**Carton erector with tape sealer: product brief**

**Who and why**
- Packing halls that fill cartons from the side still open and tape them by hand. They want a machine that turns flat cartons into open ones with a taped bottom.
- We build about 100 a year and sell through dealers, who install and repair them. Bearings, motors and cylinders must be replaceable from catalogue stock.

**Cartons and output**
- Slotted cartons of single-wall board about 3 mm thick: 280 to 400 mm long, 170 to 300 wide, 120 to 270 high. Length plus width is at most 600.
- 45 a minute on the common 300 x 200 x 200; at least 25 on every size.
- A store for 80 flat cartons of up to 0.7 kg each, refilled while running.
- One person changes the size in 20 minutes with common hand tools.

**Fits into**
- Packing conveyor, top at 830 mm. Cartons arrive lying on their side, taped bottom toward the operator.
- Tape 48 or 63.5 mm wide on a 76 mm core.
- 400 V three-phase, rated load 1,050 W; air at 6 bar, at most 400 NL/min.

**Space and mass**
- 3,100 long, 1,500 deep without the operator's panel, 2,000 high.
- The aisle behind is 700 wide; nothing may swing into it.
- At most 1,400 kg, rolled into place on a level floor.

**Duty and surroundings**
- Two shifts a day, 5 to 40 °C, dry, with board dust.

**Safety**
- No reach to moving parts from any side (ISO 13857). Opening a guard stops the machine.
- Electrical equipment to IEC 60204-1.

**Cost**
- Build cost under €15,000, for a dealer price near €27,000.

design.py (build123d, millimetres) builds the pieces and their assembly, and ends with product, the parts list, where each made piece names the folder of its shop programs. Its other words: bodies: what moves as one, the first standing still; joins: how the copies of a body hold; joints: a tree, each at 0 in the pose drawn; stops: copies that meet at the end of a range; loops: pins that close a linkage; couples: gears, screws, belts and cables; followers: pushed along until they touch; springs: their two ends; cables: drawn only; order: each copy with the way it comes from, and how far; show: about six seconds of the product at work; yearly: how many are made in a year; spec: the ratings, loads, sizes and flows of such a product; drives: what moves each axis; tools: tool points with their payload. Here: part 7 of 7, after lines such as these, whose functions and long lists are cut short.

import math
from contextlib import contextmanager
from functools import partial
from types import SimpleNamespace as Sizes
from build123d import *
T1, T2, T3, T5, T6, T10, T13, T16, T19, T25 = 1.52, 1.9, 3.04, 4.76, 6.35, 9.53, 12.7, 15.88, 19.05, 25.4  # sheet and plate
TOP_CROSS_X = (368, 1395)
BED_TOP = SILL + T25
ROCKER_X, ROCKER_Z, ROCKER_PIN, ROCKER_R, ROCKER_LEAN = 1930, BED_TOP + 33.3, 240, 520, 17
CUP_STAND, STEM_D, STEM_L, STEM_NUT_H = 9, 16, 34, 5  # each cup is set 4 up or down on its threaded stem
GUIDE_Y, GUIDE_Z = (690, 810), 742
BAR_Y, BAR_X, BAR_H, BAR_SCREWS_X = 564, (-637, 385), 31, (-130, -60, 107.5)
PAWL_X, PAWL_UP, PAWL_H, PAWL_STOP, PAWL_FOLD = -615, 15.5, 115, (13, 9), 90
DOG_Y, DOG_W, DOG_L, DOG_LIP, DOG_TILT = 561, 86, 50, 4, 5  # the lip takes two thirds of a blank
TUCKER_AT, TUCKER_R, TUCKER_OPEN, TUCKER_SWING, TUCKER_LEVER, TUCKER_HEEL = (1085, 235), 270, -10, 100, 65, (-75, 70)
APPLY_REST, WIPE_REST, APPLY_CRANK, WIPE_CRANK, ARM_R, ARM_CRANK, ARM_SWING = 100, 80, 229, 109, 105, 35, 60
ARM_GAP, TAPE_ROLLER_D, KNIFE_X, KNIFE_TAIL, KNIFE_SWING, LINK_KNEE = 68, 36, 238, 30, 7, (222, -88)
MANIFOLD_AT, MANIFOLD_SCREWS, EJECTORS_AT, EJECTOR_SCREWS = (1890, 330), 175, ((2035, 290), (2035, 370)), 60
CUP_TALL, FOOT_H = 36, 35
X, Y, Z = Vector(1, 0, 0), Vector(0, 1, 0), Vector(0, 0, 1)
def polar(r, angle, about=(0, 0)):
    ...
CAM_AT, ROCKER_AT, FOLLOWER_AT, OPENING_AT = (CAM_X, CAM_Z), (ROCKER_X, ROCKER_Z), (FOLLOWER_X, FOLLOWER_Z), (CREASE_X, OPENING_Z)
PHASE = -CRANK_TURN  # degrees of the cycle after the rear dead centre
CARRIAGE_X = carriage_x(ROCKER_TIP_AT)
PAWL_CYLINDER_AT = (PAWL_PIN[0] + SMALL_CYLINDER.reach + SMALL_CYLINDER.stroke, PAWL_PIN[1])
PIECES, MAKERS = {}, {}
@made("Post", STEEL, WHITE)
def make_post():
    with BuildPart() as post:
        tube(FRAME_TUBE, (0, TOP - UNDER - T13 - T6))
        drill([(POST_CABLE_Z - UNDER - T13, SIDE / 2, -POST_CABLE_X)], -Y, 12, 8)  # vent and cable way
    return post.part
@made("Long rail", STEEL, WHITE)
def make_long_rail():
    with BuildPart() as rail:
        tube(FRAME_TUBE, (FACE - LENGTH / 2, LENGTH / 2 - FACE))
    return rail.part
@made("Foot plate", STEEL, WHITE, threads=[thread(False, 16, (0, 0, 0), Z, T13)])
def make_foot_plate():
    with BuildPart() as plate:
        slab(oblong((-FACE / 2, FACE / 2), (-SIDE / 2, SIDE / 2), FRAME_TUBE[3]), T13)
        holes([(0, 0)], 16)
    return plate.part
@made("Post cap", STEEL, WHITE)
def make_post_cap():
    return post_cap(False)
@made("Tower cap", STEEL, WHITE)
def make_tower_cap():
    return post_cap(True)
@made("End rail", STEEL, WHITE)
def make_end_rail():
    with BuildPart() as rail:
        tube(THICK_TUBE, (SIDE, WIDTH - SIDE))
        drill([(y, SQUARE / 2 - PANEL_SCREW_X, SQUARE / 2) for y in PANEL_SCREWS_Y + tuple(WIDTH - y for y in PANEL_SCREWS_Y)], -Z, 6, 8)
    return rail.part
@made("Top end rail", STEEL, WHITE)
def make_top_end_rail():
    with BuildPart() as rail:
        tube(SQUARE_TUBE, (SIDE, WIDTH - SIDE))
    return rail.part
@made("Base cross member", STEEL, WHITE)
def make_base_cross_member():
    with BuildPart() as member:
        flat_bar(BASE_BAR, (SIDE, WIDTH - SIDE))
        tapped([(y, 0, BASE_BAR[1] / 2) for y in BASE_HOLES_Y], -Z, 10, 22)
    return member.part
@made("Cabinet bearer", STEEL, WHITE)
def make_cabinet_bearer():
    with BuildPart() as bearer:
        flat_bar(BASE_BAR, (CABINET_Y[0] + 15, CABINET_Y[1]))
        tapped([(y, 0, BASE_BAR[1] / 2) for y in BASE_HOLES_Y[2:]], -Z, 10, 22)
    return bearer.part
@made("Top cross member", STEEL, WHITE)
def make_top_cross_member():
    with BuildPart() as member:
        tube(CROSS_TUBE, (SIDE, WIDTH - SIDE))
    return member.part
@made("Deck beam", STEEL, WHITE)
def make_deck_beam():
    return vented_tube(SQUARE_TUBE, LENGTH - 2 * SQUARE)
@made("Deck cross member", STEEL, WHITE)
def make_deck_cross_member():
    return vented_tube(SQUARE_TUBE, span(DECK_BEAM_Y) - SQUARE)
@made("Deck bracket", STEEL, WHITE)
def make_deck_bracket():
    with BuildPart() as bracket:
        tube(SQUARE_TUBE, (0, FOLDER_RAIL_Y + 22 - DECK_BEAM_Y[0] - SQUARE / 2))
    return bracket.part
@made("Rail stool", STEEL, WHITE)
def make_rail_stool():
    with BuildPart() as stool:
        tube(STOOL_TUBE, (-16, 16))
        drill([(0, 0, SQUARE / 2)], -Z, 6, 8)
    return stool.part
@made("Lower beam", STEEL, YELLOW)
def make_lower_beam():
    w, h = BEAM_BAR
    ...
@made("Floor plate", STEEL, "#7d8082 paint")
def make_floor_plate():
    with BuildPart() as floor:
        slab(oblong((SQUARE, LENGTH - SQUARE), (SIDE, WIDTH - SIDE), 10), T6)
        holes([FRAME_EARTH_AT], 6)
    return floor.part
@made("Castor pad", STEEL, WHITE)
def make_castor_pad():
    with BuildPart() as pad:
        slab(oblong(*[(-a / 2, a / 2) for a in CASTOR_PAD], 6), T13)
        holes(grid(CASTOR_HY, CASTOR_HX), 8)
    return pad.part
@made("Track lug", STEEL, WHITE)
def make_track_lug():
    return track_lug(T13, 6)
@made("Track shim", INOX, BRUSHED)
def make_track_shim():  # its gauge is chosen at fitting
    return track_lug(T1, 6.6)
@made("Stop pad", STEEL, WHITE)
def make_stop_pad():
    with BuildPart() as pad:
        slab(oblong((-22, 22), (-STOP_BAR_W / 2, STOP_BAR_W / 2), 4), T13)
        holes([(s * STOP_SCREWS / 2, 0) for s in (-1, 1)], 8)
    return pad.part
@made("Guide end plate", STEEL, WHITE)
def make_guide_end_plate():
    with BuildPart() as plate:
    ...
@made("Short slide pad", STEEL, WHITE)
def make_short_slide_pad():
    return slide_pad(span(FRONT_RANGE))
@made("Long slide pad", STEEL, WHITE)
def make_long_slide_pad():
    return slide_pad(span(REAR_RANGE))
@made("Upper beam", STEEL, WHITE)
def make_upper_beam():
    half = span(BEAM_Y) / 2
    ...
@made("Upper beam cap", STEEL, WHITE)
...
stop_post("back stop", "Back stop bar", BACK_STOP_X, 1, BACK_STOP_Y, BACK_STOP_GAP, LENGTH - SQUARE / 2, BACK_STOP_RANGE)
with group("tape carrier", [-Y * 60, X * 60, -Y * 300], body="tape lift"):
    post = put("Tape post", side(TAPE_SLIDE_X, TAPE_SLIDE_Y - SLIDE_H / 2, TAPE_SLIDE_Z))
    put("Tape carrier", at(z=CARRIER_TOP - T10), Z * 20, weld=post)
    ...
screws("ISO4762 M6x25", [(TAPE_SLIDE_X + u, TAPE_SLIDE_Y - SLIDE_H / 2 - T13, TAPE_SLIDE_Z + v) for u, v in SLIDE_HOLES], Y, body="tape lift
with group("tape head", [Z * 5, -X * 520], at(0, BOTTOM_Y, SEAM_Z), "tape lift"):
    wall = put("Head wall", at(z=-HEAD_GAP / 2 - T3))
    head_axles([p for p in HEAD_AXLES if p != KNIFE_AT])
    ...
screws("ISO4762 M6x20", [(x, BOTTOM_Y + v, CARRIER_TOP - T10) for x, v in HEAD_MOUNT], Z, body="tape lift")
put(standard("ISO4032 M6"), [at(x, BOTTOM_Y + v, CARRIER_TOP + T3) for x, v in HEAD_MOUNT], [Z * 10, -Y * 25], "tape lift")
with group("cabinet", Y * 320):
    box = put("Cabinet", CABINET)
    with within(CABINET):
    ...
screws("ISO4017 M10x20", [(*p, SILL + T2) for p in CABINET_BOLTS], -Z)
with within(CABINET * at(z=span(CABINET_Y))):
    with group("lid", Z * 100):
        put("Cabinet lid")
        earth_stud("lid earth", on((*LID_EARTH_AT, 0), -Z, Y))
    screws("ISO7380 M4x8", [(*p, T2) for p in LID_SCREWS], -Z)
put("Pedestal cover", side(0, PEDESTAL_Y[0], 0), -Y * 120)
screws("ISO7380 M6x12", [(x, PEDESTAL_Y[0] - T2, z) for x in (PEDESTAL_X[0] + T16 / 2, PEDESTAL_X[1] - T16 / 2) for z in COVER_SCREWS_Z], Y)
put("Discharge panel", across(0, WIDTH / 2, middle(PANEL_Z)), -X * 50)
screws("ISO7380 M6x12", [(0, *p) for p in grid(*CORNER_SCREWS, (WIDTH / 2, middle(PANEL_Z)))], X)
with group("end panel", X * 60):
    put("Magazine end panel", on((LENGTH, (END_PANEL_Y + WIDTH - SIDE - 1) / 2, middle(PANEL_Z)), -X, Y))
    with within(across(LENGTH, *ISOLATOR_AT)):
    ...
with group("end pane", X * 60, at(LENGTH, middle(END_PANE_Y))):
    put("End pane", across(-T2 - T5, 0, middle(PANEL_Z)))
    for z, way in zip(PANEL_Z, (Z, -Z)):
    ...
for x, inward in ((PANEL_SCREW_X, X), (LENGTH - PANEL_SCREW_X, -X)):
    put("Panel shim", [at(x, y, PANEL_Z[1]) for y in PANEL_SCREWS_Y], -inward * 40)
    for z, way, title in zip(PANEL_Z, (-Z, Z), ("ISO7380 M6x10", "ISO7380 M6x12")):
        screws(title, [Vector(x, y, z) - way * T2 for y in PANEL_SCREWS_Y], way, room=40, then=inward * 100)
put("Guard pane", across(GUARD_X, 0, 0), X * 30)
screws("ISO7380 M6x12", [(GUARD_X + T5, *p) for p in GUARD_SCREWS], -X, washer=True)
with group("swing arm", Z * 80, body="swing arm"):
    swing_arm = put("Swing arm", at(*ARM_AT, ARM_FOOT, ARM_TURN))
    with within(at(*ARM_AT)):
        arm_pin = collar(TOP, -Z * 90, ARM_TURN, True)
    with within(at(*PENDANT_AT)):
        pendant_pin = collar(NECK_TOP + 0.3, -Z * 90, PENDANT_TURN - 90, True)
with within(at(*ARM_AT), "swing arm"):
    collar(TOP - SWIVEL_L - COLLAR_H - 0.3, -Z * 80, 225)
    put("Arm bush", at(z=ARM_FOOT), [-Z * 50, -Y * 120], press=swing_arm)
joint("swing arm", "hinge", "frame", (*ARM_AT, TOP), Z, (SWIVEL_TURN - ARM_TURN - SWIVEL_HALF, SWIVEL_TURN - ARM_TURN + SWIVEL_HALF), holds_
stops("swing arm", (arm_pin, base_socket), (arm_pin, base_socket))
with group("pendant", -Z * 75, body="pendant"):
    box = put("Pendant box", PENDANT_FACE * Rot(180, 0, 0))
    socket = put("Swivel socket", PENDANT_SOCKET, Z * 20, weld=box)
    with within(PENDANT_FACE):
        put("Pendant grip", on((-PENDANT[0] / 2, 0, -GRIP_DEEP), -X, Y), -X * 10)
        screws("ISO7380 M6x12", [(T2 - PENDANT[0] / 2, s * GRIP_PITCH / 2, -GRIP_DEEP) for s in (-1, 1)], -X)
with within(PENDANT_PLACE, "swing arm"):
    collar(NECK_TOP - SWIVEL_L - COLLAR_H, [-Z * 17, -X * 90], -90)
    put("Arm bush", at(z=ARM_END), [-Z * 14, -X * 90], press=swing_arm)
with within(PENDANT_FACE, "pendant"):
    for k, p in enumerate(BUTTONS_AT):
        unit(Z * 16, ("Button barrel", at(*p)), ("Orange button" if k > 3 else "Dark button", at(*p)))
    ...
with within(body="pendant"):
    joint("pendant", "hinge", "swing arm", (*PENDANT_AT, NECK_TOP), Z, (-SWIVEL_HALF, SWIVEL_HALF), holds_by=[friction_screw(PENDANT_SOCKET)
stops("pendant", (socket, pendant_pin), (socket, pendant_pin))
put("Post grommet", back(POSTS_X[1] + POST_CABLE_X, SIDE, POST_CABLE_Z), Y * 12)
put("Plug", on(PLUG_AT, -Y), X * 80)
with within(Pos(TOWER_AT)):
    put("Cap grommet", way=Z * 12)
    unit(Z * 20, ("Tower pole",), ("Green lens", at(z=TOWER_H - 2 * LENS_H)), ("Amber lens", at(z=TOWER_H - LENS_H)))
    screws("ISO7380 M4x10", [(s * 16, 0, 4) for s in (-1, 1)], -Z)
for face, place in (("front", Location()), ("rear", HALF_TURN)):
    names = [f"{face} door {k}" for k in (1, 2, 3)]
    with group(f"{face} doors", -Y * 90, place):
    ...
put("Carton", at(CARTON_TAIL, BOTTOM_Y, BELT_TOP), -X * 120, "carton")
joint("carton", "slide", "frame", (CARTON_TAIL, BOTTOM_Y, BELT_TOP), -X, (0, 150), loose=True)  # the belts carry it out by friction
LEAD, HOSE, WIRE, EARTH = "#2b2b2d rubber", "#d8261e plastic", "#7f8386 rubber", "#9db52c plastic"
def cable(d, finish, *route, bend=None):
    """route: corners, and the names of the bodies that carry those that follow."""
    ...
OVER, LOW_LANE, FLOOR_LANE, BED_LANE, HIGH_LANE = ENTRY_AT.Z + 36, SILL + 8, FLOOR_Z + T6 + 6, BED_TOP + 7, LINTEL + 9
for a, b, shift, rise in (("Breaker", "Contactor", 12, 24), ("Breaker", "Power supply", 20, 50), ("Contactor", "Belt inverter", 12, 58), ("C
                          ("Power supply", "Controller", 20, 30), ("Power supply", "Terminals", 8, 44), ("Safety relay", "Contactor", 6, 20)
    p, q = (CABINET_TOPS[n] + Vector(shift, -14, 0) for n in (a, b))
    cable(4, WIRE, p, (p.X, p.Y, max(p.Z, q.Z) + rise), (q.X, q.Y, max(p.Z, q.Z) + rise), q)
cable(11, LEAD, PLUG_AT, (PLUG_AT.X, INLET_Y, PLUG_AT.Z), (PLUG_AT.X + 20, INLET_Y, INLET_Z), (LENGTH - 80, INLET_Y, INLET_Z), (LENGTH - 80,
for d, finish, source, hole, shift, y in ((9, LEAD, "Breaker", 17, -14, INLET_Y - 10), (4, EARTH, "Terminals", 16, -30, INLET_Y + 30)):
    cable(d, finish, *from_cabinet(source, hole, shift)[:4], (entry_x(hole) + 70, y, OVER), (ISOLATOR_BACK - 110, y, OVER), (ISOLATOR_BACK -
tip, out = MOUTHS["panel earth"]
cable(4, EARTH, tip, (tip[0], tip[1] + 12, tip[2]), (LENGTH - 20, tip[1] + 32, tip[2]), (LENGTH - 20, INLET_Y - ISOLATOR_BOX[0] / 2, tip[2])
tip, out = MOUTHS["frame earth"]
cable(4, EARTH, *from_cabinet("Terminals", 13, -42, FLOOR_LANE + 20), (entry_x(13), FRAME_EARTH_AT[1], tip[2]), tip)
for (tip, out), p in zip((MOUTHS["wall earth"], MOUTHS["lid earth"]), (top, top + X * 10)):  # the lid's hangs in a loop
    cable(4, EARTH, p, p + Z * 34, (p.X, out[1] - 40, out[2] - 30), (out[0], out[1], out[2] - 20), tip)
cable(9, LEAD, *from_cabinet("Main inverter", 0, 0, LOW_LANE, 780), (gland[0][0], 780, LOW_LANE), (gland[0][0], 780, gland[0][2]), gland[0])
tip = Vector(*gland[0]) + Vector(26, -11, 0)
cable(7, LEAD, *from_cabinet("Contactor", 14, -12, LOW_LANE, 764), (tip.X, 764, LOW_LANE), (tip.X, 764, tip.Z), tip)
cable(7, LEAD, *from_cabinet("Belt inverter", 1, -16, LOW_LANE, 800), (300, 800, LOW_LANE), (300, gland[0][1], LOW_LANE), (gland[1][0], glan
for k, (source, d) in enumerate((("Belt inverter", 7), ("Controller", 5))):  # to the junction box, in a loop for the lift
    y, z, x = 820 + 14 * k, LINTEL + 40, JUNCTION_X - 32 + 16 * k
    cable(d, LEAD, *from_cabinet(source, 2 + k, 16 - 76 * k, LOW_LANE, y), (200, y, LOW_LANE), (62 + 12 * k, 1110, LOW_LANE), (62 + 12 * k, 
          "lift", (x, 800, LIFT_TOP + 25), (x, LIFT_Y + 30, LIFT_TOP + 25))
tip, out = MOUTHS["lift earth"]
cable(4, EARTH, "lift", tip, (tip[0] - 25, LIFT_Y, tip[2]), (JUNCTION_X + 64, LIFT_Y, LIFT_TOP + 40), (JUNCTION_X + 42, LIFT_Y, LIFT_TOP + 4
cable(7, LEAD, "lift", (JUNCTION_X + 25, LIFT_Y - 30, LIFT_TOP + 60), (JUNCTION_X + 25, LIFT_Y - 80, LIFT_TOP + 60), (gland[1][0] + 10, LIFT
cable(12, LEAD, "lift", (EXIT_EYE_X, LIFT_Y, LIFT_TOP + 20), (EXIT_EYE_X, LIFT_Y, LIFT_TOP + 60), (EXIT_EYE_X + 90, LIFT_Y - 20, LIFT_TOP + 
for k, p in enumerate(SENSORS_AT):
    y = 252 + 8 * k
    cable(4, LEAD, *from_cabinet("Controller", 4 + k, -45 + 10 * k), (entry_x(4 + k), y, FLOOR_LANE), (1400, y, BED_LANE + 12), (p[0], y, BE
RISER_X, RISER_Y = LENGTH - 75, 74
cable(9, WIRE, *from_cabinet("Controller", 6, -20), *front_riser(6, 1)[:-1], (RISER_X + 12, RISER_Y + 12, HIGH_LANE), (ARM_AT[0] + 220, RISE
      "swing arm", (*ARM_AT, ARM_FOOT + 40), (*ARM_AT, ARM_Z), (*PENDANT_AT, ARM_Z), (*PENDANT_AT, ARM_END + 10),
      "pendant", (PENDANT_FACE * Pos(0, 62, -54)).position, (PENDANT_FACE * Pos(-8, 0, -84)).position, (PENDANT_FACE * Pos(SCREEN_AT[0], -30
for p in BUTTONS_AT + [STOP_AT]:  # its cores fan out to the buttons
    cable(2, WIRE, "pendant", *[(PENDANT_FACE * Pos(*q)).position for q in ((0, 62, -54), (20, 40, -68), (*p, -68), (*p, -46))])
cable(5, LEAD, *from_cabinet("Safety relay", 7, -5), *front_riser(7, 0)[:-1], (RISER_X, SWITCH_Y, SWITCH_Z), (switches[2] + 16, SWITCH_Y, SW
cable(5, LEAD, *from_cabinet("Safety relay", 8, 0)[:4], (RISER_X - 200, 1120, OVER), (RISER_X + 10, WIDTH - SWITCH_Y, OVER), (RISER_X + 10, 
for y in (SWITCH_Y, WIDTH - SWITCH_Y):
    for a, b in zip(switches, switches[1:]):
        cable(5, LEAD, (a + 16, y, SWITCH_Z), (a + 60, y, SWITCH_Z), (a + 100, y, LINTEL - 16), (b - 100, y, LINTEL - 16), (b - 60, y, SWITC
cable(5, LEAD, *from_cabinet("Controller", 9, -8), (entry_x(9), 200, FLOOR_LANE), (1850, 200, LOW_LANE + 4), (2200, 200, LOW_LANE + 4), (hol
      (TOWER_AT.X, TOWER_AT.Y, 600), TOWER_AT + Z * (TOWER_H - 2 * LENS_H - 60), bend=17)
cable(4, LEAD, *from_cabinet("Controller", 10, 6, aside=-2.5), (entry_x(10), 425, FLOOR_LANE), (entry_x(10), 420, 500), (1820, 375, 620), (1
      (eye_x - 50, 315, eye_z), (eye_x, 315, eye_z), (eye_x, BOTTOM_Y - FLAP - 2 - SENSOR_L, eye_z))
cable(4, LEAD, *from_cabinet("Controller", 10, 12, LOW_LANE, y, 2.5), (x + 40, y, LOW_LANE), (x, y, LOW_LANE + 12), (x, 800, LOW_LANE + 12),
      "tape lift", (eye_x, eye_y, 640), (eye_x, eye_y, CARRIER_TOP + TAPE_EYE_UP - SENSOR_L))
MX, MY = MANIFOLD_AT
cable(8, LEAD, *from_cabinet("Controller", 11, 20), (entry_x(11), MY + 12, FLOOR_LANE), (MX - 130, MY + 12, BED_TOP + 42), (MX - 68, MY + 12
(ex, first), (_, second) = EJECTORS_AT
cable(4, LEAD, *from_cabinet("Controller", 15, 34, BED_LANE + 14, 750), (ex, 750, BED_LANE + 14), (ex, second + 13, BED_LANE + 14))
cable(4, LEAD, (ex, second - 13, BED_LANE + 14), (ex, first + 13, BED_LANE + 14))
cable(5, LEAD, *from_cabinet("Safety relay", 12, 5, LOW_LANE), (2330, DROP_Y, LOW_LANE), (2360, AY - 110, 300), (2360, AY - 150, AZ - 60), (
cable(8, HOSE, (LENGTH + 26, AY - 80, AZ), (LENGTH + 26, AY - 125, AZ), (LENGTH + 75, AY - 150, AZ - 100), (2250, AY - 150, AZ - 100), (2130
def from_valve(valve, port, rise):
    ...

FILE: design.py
for k, port in enumerate((-1, 1)):
    for valve, name, y, drop in ((1, "tucker", 236 + 10 * k, (730 - 12 * k, 140 + 22 * k)), (2, "lower folder", 268 + 10 * k, (706 - 14 * k, 270))):
        tip, out = MOUTHS[name][k]
        over = [(*drop, 800), (*drop, tip[2]), (tip[0] - 70, drop[1], tip[2])] if name == "tucker" and not k else [(*drop, tip[2])] if name == "tucker" else [(*drop, tip[2] - 120)] + [(drop[0], out[1], out[2] - 50)] * (not k)
        lift = BED_TOP + VALVE_PORT_Z + 45 + 14 * k
        cable(8, HOSE, *from_valve(valve, port, 45 + 14 * k), (1760, MY + VALVES_Y[valve], lift), (1560, y, BED_LANE), (drop[0], y, BED_LANE), (*drop, 330), *over[-2:], f"{name} cylinder", out, tip)
    tip, out = MOUTHS["upper folder"][k]
    x, y = RISER_X - 12 * (k + 1), RISER_Y + 24 + 12 * k
    cable(8, HOSE, *from_valve(0, port, 70 - 14 * k), (2150, y + 60, 300), (x, y + 60, 380), (x, y - 22, 560), (x, y - 22, HIGH_LANE + 12), (1600, y + 20, HIGH_LANE + 12), (TOP_CROSS_X[1], y + 20, HIGH_LANE + 30), (TOP_CROSS_X[1], 260 + 12 * k, HIGH_LANE + 30),
          (TOP_CROSS_X[0] + 150, 260 + 12 * k, HIGH_LANE + 30), (TOP_CROSS_X[0] + 150, 300 + 12 * k, 1230 + 60 * k), "upper folder cylinder", Vector(*out) + Vector(-60, -20, 30), out, tip)
    tip, out = MOUTHS["pawl"][k]
    y, z = BAR_BACK + 4 + 5 * k, tip[2] + 4 - 5 * k
    along_rocker = [xz(polar(r, 90 - ROCKER_LEAN, ROCKER_AT), BAR_Y + 8 - 5 * k) for r in (100, ROCKER_R - 40)]
    cable(4, HOSE, *from_valve(5, port, 30), (ROCKER_X - 30, 520, 300), "rocker", *along_rocker, "carriage", (CARRIAGE_X + 10, BAR_Y + 6 - 5 * k, GUIDE_Z - 32), (CARRIAGE_X - 175, y, GUIDE_Z - 10), (CARRIAGE_X - 175, y, z),
          (CARRIAGE_X + PAWL_X + PAWL_CYLINDER_AT[0] + 90, y, z), "pawl cylinder", *[(out[0] + 10, y, z)] * (not k), (tip[0] + 16, tip[1], tip[2]), tip)
for valve, (x, y) in zip((3, 4), EJECTORS_AT):
    cable(8, HOSE, *from_valve(valve, 1, 48), (x - 12, y, BED_TOP + VALVE_PORT_Z + 48), (x - 12, y, BED_TOP + 44))
for k, tip in enumerate(MOUTHS["cups"][1:]):
    way, (ex, ey) = (X - Y).normalized(), EJECTORS_AT[0]
    cable(8, HOSE, (ex + 12, ey - 6 + 12 * k, BED_TOP + 44), (ex + 12, ey - 6 + 12 * k, 380), (1700, 440 + 12 * k, 380), (1385, 466 + 14 * k, 520), (1385, 466 + 14 * k, 700), "cup slide", tip + way * (78 - 20 * k), tip)
tip, (ex, ey) = MOUTHS["cups"][0], EJECTORS_AT[1]
cable(8, HOSE, (ex + 12, ey, BED_TOP + 44), (ex + 12, ey, 410), (1600, 400, 410), (1375, 365, 560), (1375, 365, 695), (1290, 365, 695), "opening arm", tip + Vector(0, -100, 0), tip)

def copies(name):
    piece = MAKERS[name]()
    return [place * piece for place in PLACES[name]]


if __name__ == "__main__":
    assembly = Compound(children=[
        *copies("Long rail"),  # Long rail
        *copies("Post"),  # Post
        *copies("Foot plate"),  # Foot plate
        *copies("Post cap"),  # Post cap
        *copies("Tower cap"),  # Tower cap
        *copies("Track lug"),  # Track lug
        *copies("End rail"),  # End rail
        *copies("Top end rail"),  # Top end rail
        *copies("Base cross member"),  # Base cross member
        *copies("Floor plate"),  # Floor plate
        *copies("Cabinet bearer"),  # Cabinet bearer
        *copies("Castor pad"),  # Castor pad
        *copies("Deck beam"),  # Deck beam
        *copies("Deck cross member"),  # Deck cross member
        *copies("Deck bracket"),  # Deck bracket
        *copies("Rail stool"),  # Rail stool
        *copies("Lower beam"),  # Lower beam
        *copies("Guide end plate"),  # Guide end plate
        *copies("Short slide pad"),  # Short slide pad
        *copies("Long slide pad"),  # Long slide pad
        *copies("Guide rest"),  # Guide rest
        *copies("Guard lug"),  # Guard lug
        *copies("Top cross member"),  # Top cross member
        *copies("Stop pad"),  # Stop pad
        *copies("Upper beam"),  # Upper beam
        *copies("Upper beam cap"),  # Upper beam cap
        *copies("Swivel socket"),  # Swivel socket
        *copies("Castor plate"),  # Castor plate
        *copies("Castor fork"),  # Castor fork
        *copies("Castor wheel"),  # Castor wheel
        *copies("Castor tread"),  # Castor tread
        *copies("Hexagon bolt M8x12"),  # Hexagon bolt M8x12
        *copies("Foot stud"),  # Foot stud
        *copies("Foot base"),  # Foot base
        *copies("Nut M16"),  # Nut M16
        *copies("Drive bed"),  # Drive bed
        *copies("Bearing stand"),  # Bearing stand
        *copies("Bearing seat"),  # Bearing seat
        *copies("Anchor lug"),  # Anchor lug
        *copies("Sensor stand"),  # Sensor stand
        *copies("Pedestal wall"),  # Pedestal wall
        *copies("Bearing wall"),  # Bearing wall
        *copies("Pedestal hatch"),  # Pedestal hatch
        *copies("Spring anchor"),  # Spring anchor
        *copies("Timing switch"),  # Timing switch
        *copies("Sensor nut"),  # Sensor nut
        *copies("Camshaft"),  # Camshaft
        *copies("Key 10x32"),  # Key 10x32
        *copies("Cam hub"),  # Cam hub
        *copies("Timing disc"),  # Timing disc
        *copies("Cap screw M8x12"),  # Cap screw M8x12
        *copies("Set screw M8x10"),  # Set screw M8x10
        *copies("Opening cam"),  # Opening cam
        *copies("Washer M8"),  # Washer M8
        *copies("Cap screw M8x30"),  # Cap screw M8x30
        *copies("Cup cam"),  # Cup cam
        *copies("Pillow block 207"),  # Pillow block 207
        *copies("Insert ring 207"),  # Insert ring 207
        *copies("Set screw M8x6"),  # Set screw M8x6
        *copies("Key 10x63"),  # Key 10x63
        *copies("Camshaft sprocket"),  # Camshaft sprocket
        *copies("Set screw M8x16"),  # Set screw M8x16
        *copies("Crank"),  # Crank
        *copies("Cap screw M10x40"),  # Cap screw M10x40
        *copies("Heavy washer"),  # Heavy washer
        *copies("Hexagon bolt M12x40"),  # Hexagon bolt M12x40
        *copies("Motor plate"),  # Motor plate
        *copies("Washer M10"),  # Washer M10
        *copies("Hexagon bolt M10x30"),  # Hexagon bolt M10x30
        *copies("Reducer case"),  # Reducer case
        *copies("Reducer wheel"),  # Reducer wheel
        *copies("Main motor"),  # Main motor
        *copies("Main fan cowl"),  # Main fan cowl
        *copies("Main rotor"),  # Main rotor
        *copies("Main brake"),  # Main brake
        *copies("Drive sprocket"),  # Drive sprocket
        *copies("Hexagon bolt M8x20"),  # Hexagon bolt M8x20
        *copies("Drive chain"),  # Drive chain
        *copies("Chain guard"),  # Chain guard
        *copies("Button screw M8x20"),  # Button screw M8x20
        *copies("Nut M8"),  # Nut M8
        *copies("Lever shaft"),  # Lever shaft
        *copies("Bell crank"),  # Bell crank
        *copies("Set screw M8x12"),  # Set screw M8x12
        *copies("Follower stud"),  # Follower stud
        *copies("Follower roller"),  # Follower roller
        *copies("Follower nut"),  # Follower nut
        *copies("Pillow block 204"),  # Pillow block 204
        *copies("Insert ring 204"),  # Insert ring 204
        *copies("Set screw M6x4"),  # Set screw M6x4
        *copies("Pedestal top"),  # Pedestal top
        *copies("Rail bracket"),  # Rail bracket
        *copies("Riser"),  # Riser
        *copies("Tucker stand"),  # Tucker stand
        *copies("Tucker post"),  # Tucker post
        *copies("Cylinder post"),  # Cylinder post
        *copies("Shoe post"),  # Shoe post
        *copies("Profile rail"),  # Profile rail
        *copies("Cap screw M5x20"),  # Cap screw M5x20
        *copies("Rail carriage"),  # Rail carriage
        *copies("Countersunk screw M8x25"),  # Countersunk screw M8x25
        *copies("Hexagon bolt M10x40"),  # Hexagon bolt M10x40
        *copies("Riser shim"),  # Riser shim
        *copies("Opening shaft"),  # Opening shaft
        *copies("Key 6x16"),  # Key 6x16
        *copies("Fork hub"),  # Fork hub
        *copies("Fork jaw"),  # Fork jaw
        *copies("Opening arm"),  # Opening arm
        *copies("Opening bar"),  # Opening bar
        *copies("Flat cup fitting"),  # Flat cup fitting
        *copies("Flat cup"),  # Flat cup
        *copies("Cup fitting"),  # Cup fitting
        *copies("Suction cup"),  # Suction cup
        *copies("Stem nut"),  # Stem nut
        *copies("Elbow"),  # Elbow
        *copies("Nut bar"),  # Nut bar
        *copies("Cup slide"),  # Cup slide
        *copies("Cup bar"),  # Cup bar
        *copies("Cap screw M5x18"),  # Cap screw M5x18
        *copies("Cam spring"),  # Cam spring
        *copies("Earth lug"),  # Earth lug
        *copies("Hexagon bolt M6x8"),  # Hexagon bolt M6x8
        *copies("Rocker plate"),  # Rocker plate
        *copies("Valve manifold"),  # Valve manifold
        *copies("Cap screw M5x16"),  # Cap screw M5x16
        *copies("Ejector"),  # Ejector
        *copies("Cap screw M5x12"),  # Cap screw M5x12
        *copies("Rocker"),  # Rocker
        *copies("Carriage plate"),  # Carriage plate
        *copies("Carriage lug"),  # Carriage lug
        *copies("Ball bush block"),  # Ball bush block
        *copies("Cap screw M8x25"),  # Cap screw M8x25
        *copies("Pusher bar"),  # Pusher bar
        *copies("Cap screw M8x20"),  # Cap screw M8x20
        *copies("Dog carrier"),  # Dog carrier
        *copies("Dog spring"),  # Dog spring
        *copies("Dog lever"),  # Dog lever
        *copies("Feed dog"),  # Feed dog
        *copies("Flanged bush 8"),  # Flanged bush 8
        *copies("Shoulder screw 8x8"),  # Shoulder screw 8x8
        *copies("Dog eccentric"),  # Dog eccentric
        *copies("Button screw M6x20"),  # Button screw M6x20
        *copies("Stop pin 6x24"),  # Stop pin 6x24
        *copies("Pusher pawl"),  # Pusher pawl
        *copies("Pawl pad"),  # Pawl pad
        *copies("Flanged bush 10"),  # Flanged bush 10
        *copies("Shoulder screw 10x10"),  # Shoulder screw 10x10
        *copies("Washer M6"),  # Washer M6
        *copies("Pawl sleeve"),  # Pawl sleeve
        *copies("Pawl cylinder"),  # Pawl cylinder
        *copies("Pawl piston"),  # Pawl piston
        *copies("Small elbow"),  # Small elbow
        *copies("Small rod nut"),  # Small rod nut
        *copies("Small eye"),  # Small eye
        *copies("Small eye ball"),  # Small eye ball
        *copies("Shoulder screw 6x20"),  # Shoulder screw 6x20
        *copies("Button screw M6x16"),  # Button screw M6x16
        *copies("Carriage guide rod"),  # Carriage guide rod
        *copies("Bumper"),  # Bumper
        *copies("Rod shim"),  # Rod shim
        *copies("Pin spacer"),  # Pin spacer
        *copies("Connecting rod"),  # Connecting rod
        *copies("Rod end"),  # Rod end
        *copies("Rod end ball"),  # Rod end ball
        *copies("Thin nut M12"),  # Thin nut M12
        *copies("Cap screw M12x45"),  # Cap screw M12x45
        *copies("Cap screw M12x40"),  # Cap screw M12x40
        *copies("Carriage rod"),  # Carriage rod
        *copies("Middle deck rail"),  # Middle deck rail
        *copies("Cap screw M6x12"),  # Cap screw M6x12
        *copies("Opening deck rail"),  # Opening deck rail
        *copies("Magazine deck rail"),  # Magazine deck rail
        *copies("Station guide"),  # Station guide
        *copies("Tucker hub"),  # Tucker hub
        *copies("Tucker lever"),  # Tucker lever
        *copies("Tucker arm"),  # Tucker arm
        *copies("Wrapped bush 25"),  # Wrapped bush 25
        *copies("Retaining washer"),  # Retaining washer
        *copies("Button screw M8x16"),  # Button screw M8x16
        *copies("Eye spacer"),  # Eye spacer
        *copies("Cylinder"),  # Cylinder
        *copies("Piston rod"),  # Piston rod
        *copies("Rod nut"),  # Rod nut
        *copies("Rod eye"),  # Rod eye
        *copies("Rod eye ball"),  # Rod eye ball
        *copies("Shoulder screw 8x16"),  # Shoulder screw 8x16
        *copies("Cap screw M10x30"),  # Cap screw M10x30
        *copies("Rear run plate"),  # Rear run plate
        *copies("Bearing inner ring"),  # Bearing inner ring
        *copies("Bearing outer ring"),  # Bearing outer ring
        *copies("Belt bed"),  # Belt bed
        *copies("Head shaft"),  # Head shaft
        *copies("Head drum"),  # Head drum
        *copies("Tail drum"),  # Tail drum
        *copies("Tail axle"),  # Tail axle
        *copies("Drum spacer"),  # Drum spacer
        *copies("Belt"),  # Belt
        *copies("Front run plate"),  # Front run plate
        *copies("Stud"),  # Stud
        *copies("Gearbox ring"),  # Gearbox ring
        *copies("Lower gearbox case"),  # Lower gearbox case
        *copies("Gearbox wheel"),  # Gearbox wheel
        *copies("Belt motor"),  # Belt motor
        *copies("Belt fan cowl"),  # Belt fan cowl
        *copies("Belt rotor"),  # Belt rotor
        *copies("Nut M6"),  # Nut M6
        *copies("Cap screw M8x100"),  # Cap screw M8x100
        *copies("Take-up screw"),  # Take-up screw
        *copies("Cap screw M8x110"),  # Cap screw M8x110
        *copies("Folder foot"),  # Folder foot
        *copies("Folder cheek"),  # Folder cheek
        *copies("Folder mast"),  # Folder mast
        *copies("Cylinder boss"),  # Cylinder boss
        *copies("Folder shaft"),  # Folder shaft
        *copies("Folder blade"),  # Folder blade
        *copies("Folder lever"),  # Folder lever
        *copies("Shoulder screw 10x12"),  # Shoulder screw 10x12
        *copies("Folder deck rail"),  # Folder deck rail
        *copies("Flap shoe"),  # Flap shoe
        *copies("Thrust race"),  # Thrust race
        *copies("Thrust washer"),  # Thrust washer
        *copies("Lift nut"),  # Lift nut
        *copies("Lift sprocket"),  # Lift sprocket
        *copies("Thrust ring"),  # Thrust ring
        *copies("Lift chain"),  # Lift chain
        *copies("Chain slipper"),  # Chain slipper
        *copies("Cap screw M8x60"),  # Cap screw M8x60
        *copies("Column bush"),  # Column bush
        *copies("Cap screw M6x16"),  # Cap screw M6x16
        *copies("Lift beam"),  # Lift beam
        *copies("Lift beam cap"),  # Lift beam cap
        *copies("Column socket"),  # Column socket
        *copies("Photo eye"),  # Photo eye
        *copies("Junction box"),  # Junction box
        *copies("Lift screw"),  # Lift screw
        *copies("Short lift screw"),  # Short lift screw
        *copies("Lift column"),  # Lift column
        *copies("Dowel pin 6x40"),  # Dowel pin 6x40
        *copies("Stop washer"),  # Stop washer
        *copies("Lock lever"),  # Lock lever
        *copies("Lift handwheel"),  # Lift handwheel
        *copies("Upper gearbox case"),  # Upper gearbox case
        *copies("Slide block"),  # Slide block
        *copies("Wrapped bush 50"),  # Wrapped bush 50
        *copies("Slide nut"),  # Slide nut
        *copies("Set screw M6x8"),  # Set screw M6x8
        *copies("Short guide rod"),  # Short guide rod
        *copies("Slide end"),  # Slide end
        *copies("Flanged bush 12"),  # Flanged bush 12
        *copies("Cap screw M8x35"),  # Cap screw M8x35
        *copies("Front slide screw"),  # Front slide screw
        *copies("Handwheel"),  # Handwheel
        *copies("Handwheel hub"),  # Handwheel hub
        *copies("Cap screw M8x55"),  # Cap screw M8x55
        *copies("Long guide rod"),  # Long guide rod
        *copies("Rear slide screw"),  # Rear slide screw
        *copies("Guide slide screw"),  # Guide slide screw
        *copies("Tape slide screw"),  # Tape slide screw
        *copies("Side guide"),  # Side guide
        *copies("Guide ledge"),  # Guide ledge
        *copies("Nut plate"),  # Nut plate
        *copies("Clamp knob"),  # Clamp knob
        *copies("Mast foot"),  # Mast foot
        *copies("Magazine mast"),  # Magazine mast
        *copies("Magazine rib"),  # Magazine rib
        *copies("Front magazine plate"),  # Front magazine plate
        *copies("Eye pad"),  # Eye pad
        *copies("Cap screw M6x25"),  # Cap screw M6x25
        *copies("Feed guide bar"),  # Feed guide bar
        *copies("Feed guide"),  # Feed guide
        *copies("Cap screw M8x45"),  # Cap screw M8x45
        *copies("Rear magazine plate"),  # Rear magazine plate
        *copies("Magazine housing"),  # Magazine housing
        *copies("Button screw M6x10"),  # Button screw M6x10
        *copies("Gate bar"),  # Gate bar
        *copies("Stop hanger"),  # Stop hanger
        *copies("Stop rib"),  # Stop rib
        *copies("Stop post"),  # Stop post
        *copies("Brush lug"),  # Brush lug
        *copies("Brush arm"),  # Brush arm
        *copies("Brake brush"),  # Brake brush
        *copies("Back stop bar"),  # Back stop bar
        *copies("Tape post"),  # Tape post
        *copies("Tape carrier"),  # Tape carrier
        *copies("Reel axle"),  # Reel axle
        *copies("Reel brake washer"),  # Reel brake washer
        *copies("Reel"),  # Reel
        *copies("Drag screw"),  # Drag screw
        *copies("Reel spacer"),  # Reel spacer
        *copies("Tape roll"),  # Tape roll
        *copies("Head wall"),  # Head wall
        *copies("Head axle"),  # Head axle
        *copies("Button screw M6x12"),  # Button screw M6x12
        *copies("Arm link"),  # Arm link
        *copies("Arm hub"),  # Arm hub
        *copies("Applying arm"),  # Applying arm
        *copies("Finger bar"),  # Finger bar
        *copies("Tape guide"),  # Tape guide
        *copies("Dowel pin 8x120"),  # Dowel pin 8x120
        *copies("Tape finger"),  # Tape finger
        *copies("Button screw M4x6"),  # Button screw M4x6
        *copies("Clutch axle"),  # Clutch axle
        *copies("One-way roller"),  # One-way roller
        *copies("Roller axle"),  # Roller axle
        *copies("Tape roller"),  # Tape roller
        *copies("Wiping arm"),  # Wiping arm
        *copies("Knife lever"),  # Knife lever
        *copies("Knife holder"),  # Knife holder
        *copies("Knife"),  # Knife
        *copies("Button screw M4x8"),  # Button screw M4x8
        *copies("Knife guard"),  # Knife guard
        *copies("Guard spring"),  # Guard spring
        *copies("Guard pin"),  # Guard pin
        *copies("Guide roller"),  # Guide roller
        *copies("Arm spring"),  # Arm spring
        *copies("Knife spring"),  # Knife spring
        *copies("Buffer"),  # Buffer
        *copies("Button screw M5x12"),  # Button screw M5x12
        *copies("Cap screw M6x20"),  # Cap screw M6x20
        *copies("Cabinet"),  # Cabinet
        *copies("Press nut"),  # Press nut
        *copies("Chassis plate"),  # Chassis plate
        *copies("Hexagon bolt M6x12"),  # Hexagon bolt M6x12
        *copies("Main inverter"),  # Main inverter
        *copies("Belt inverter"),  # Belt inverter
        *copies("Cap screw M4x10"),  # Cap screw M4x10
        *copies("Mounting rail"),  # Mounting rail
        *copies("Breaker"),  # Breaker
        *copies("Contactor"),  # Contactor
        *copies("Safety relay"),  # Safety relay
        *copies("Power supply"),  # Power supply
        *copies("Controller"),  # Controller
        *copies("Terminals"),  # Terminals
        *copies("Cap screw M4x8"),  # Cap screw M4x8
        *copies("Entry plate"),  # Entry plate
        *copies("Button screw M4x10"),  # Button screw M4x10
        *copies("Hexagon bolt M10x20"),  # Hexagon bolt M10x20
        *copies("Cabinet lid"),  # Cabinet lid
        *copies("Pedestal cover"),  # Pedestal cover
        *copies("Discharge panel"),  # Discharge panel
        *copies("Magazine end panel"),  # Magazine end panel
        *copies("Isolator knob"),  # Isolator knob
        *copies("Isolator body"),  # Isolator body
        *copies("Button screw M4x16"),  # Button screw M4x16
        *copies("Cable gland"),  # Cable gland
        *copies("Gland nut"),  # Gland nut
        *copies("Air unit"),  # Air unit
        *copies("Grommet"),  # Grommet
        *copies("End pane"),  # End pane
        *copies("Pane angle"),  # Pane angle
        *copies("Panel shim"),  # Panel shim
        *copies("Guard pane"),  # Guard pane
        *copies("Swing arm"),  # Swing arm
        *copies("Arm collar"),  # Arm collar
        *copies("Stop pin 5x18"),  # Stop pin 5x18
        *copies("Arm bush"),  # Arm bush
        *copies("Friction screw"),  # Friction screw
        *copies("Pendant box"),  # Pendant box
        *copies("Pendant grip"),  # Pendant grip
        *copies("Button barrel"),  # Button barrel
        *copies("Dark button"),  # Dark button
        *copies("Orange button"),  # Orange button
        *copies("Stop barrel"),  # Stop barrel
        *copies("Stop head"),  # Stop head
        *copies("Contact block"),  # Contact block
        *copies("Touchscreen"),  # Touchscreen
        *copies("Screen glass"),  # Screen glass
        *copies("Pendant back"),  # Pendant back
        *copies("Post grommet"),  # Post grommet
        *copies("Plug"),  # Plug
        *copies("Cap grommet"),  # Cap grommet
        *copies("Tower pole"),  # Tower pole
        *copies("Green lens"),  # Green lens
        *copies("Amber lens"),  # Amber lens
        *copies("Bottom track"),  # Bottom track
        *copies("Door stop"),  # Door stop
        *copies("Wide door rail"),  # Wide door rail
        *copies("Wide pane"),  # Wide pane
        *copies("Handle stile"),  # Handle stile
        *copies("Button screw M6x45"),  # Button screw M6x45
        *copies("Meeting stile"),  # Meeting stile
        *copies("Glider"),  # Glider
        *copies("Wide band"),  # Wide band
        *copies("Door handle"),  # Door handle
        *copies("Button screw M6x30"),  # Button screw M6x30
        *copies("Right door bolt"),  # Right door bolt
        *copies("Switch target"),  # Switch target
        *copies("Narrow door rail"),  # Narrow door rail
        *copies("Narrow pane"),  # Narrow pane
        *copies("Narrow band"),  # Narrow band
        *copies("Left door bolt"),  # Left door bolt
        *copies("Jamb"),  # Jamb
        *copies("Top track"),  # Top track
        *copies("Countersunk screw M6x45"),  # Countersunk screw M6x45
        *copies("Bolt keeper"),  # Bolt keeper
        *copies("Door switch"),  # Door switch
        *copies("Button screw M4x12"),  # Button screw M4x12
        *copies("Track shim"),  # Track shim
        *copies("Button screw M6x25"),  # Button screw M6x25
        *copies("Carton"),  # Carton
    ])

# One cycle, in degrees of the camshaft after the rear dead centre, at 50 a minute; the timing switches give the controller its marks:
#   0 to 180: the dog feeds a blank, and the pawl pushes the last carton along the shoe into the belts.
#   60 to 105: the folders close on the flaps, which lie along them from 46. 80 to 140: the tucker goes back. 130 to 175: the folders open.
#   120: the belts take the carton at 1.1 m/s, and slow with the pawl to 0.55 for the tape. 205 to 235: the pawl lies down.
#   135 to 190: the cups rise and take the lower panel; if a vacuum switch stays open, the machine stops. 205 to 275: the opening arm stands the carton up.
#   280 to 340: the tucker folds the trailing flap, which then keeps the carton square. 345 to 375: the pawl rises behind it.
#   350 to 410: the arm lets go and falls under the tucker; the cups let go at 365. The camshaft needs 35 to 50 N m on the mean and 135 at the most.
# A carton's length and width come to 670 at the most; over 600 the brush is swung aside and the machine runs at 25 a minute.
# A carton longer than 330 reaches the belts earlier in the stroke, so the machine runs slower: 450 at 30 a minute.
# Screws on moving links and all set screws go in with threadlocker.
TAPING, TAPED = {"applying arm": ARM_SWING, "knife": KNIFE_SWING, "knife guard": 45, "reel": 100}, {"applying arm": 0, "knife": 0, "knife guard": 0, "reel": 280}
CYCLE = [(105, {"carton": 150, "lower folder": 90, "upper folder": 90}), (130, {}), (175, {"lower folder": 0, "upper folder": 0, **TAPING}), (205, {"dog": DOG_TILT}), (235, {"pawl": PAWL_FOLD}), (280, {}),
         (340, {"tucker": TUCKER_SWING, **TAPED}), (345, {"dog": 0}), (375, {"pawl": 0}), (420, {}), (440, {"lower folder": 40, "upper folder": 40}), (465, {"lower folder": 90, "upper folder": 90, "tucker": 58}),
         (490, {"tucker": 17}), (535, {"lower folder": 0, "upper folder": 0, "tucker": 0})]  # where each stretch ends, and what has moved by then
product = {
    "name": "Horizontal case erector with tape sealer",
    "yearly": 100,
    "pieces": PIECES,
    "bodies": BODIES,
    "joins": JOINS,
    "joints": JOINTS,
    "stops": STOPS,
    "loops": LOOPS,
    "couples": COUPLES,
    "followers": FOLLOWERS,
    "springs": SPRINGS,
    "drives": DRIVES,
    "tools": [{"on": opening_cup, "at": list(OPENING_BAR_AT + Z * (T16 + CUP_STAND + CUP_TALL)), "payload_kg": 0.7}],
    "cables": CABLES,
    "order": STEPS[0],
    "show": [
        {"move": {"camshaft": round(end - PHASE), "lower belt": round(4.7 * (end - PHASE)), "upper belt": round(4.7 * (end - PHASE)), **moves}, "seconds": round((end - start) / 75, 2), "steady": True}
        for start, (end, moves) in zip([PHASE] + [end for end, _ in CYCLE], CYCLE)],
    "spec": {"grams": 1200000, "volts": 400, "watts": 1050},
}
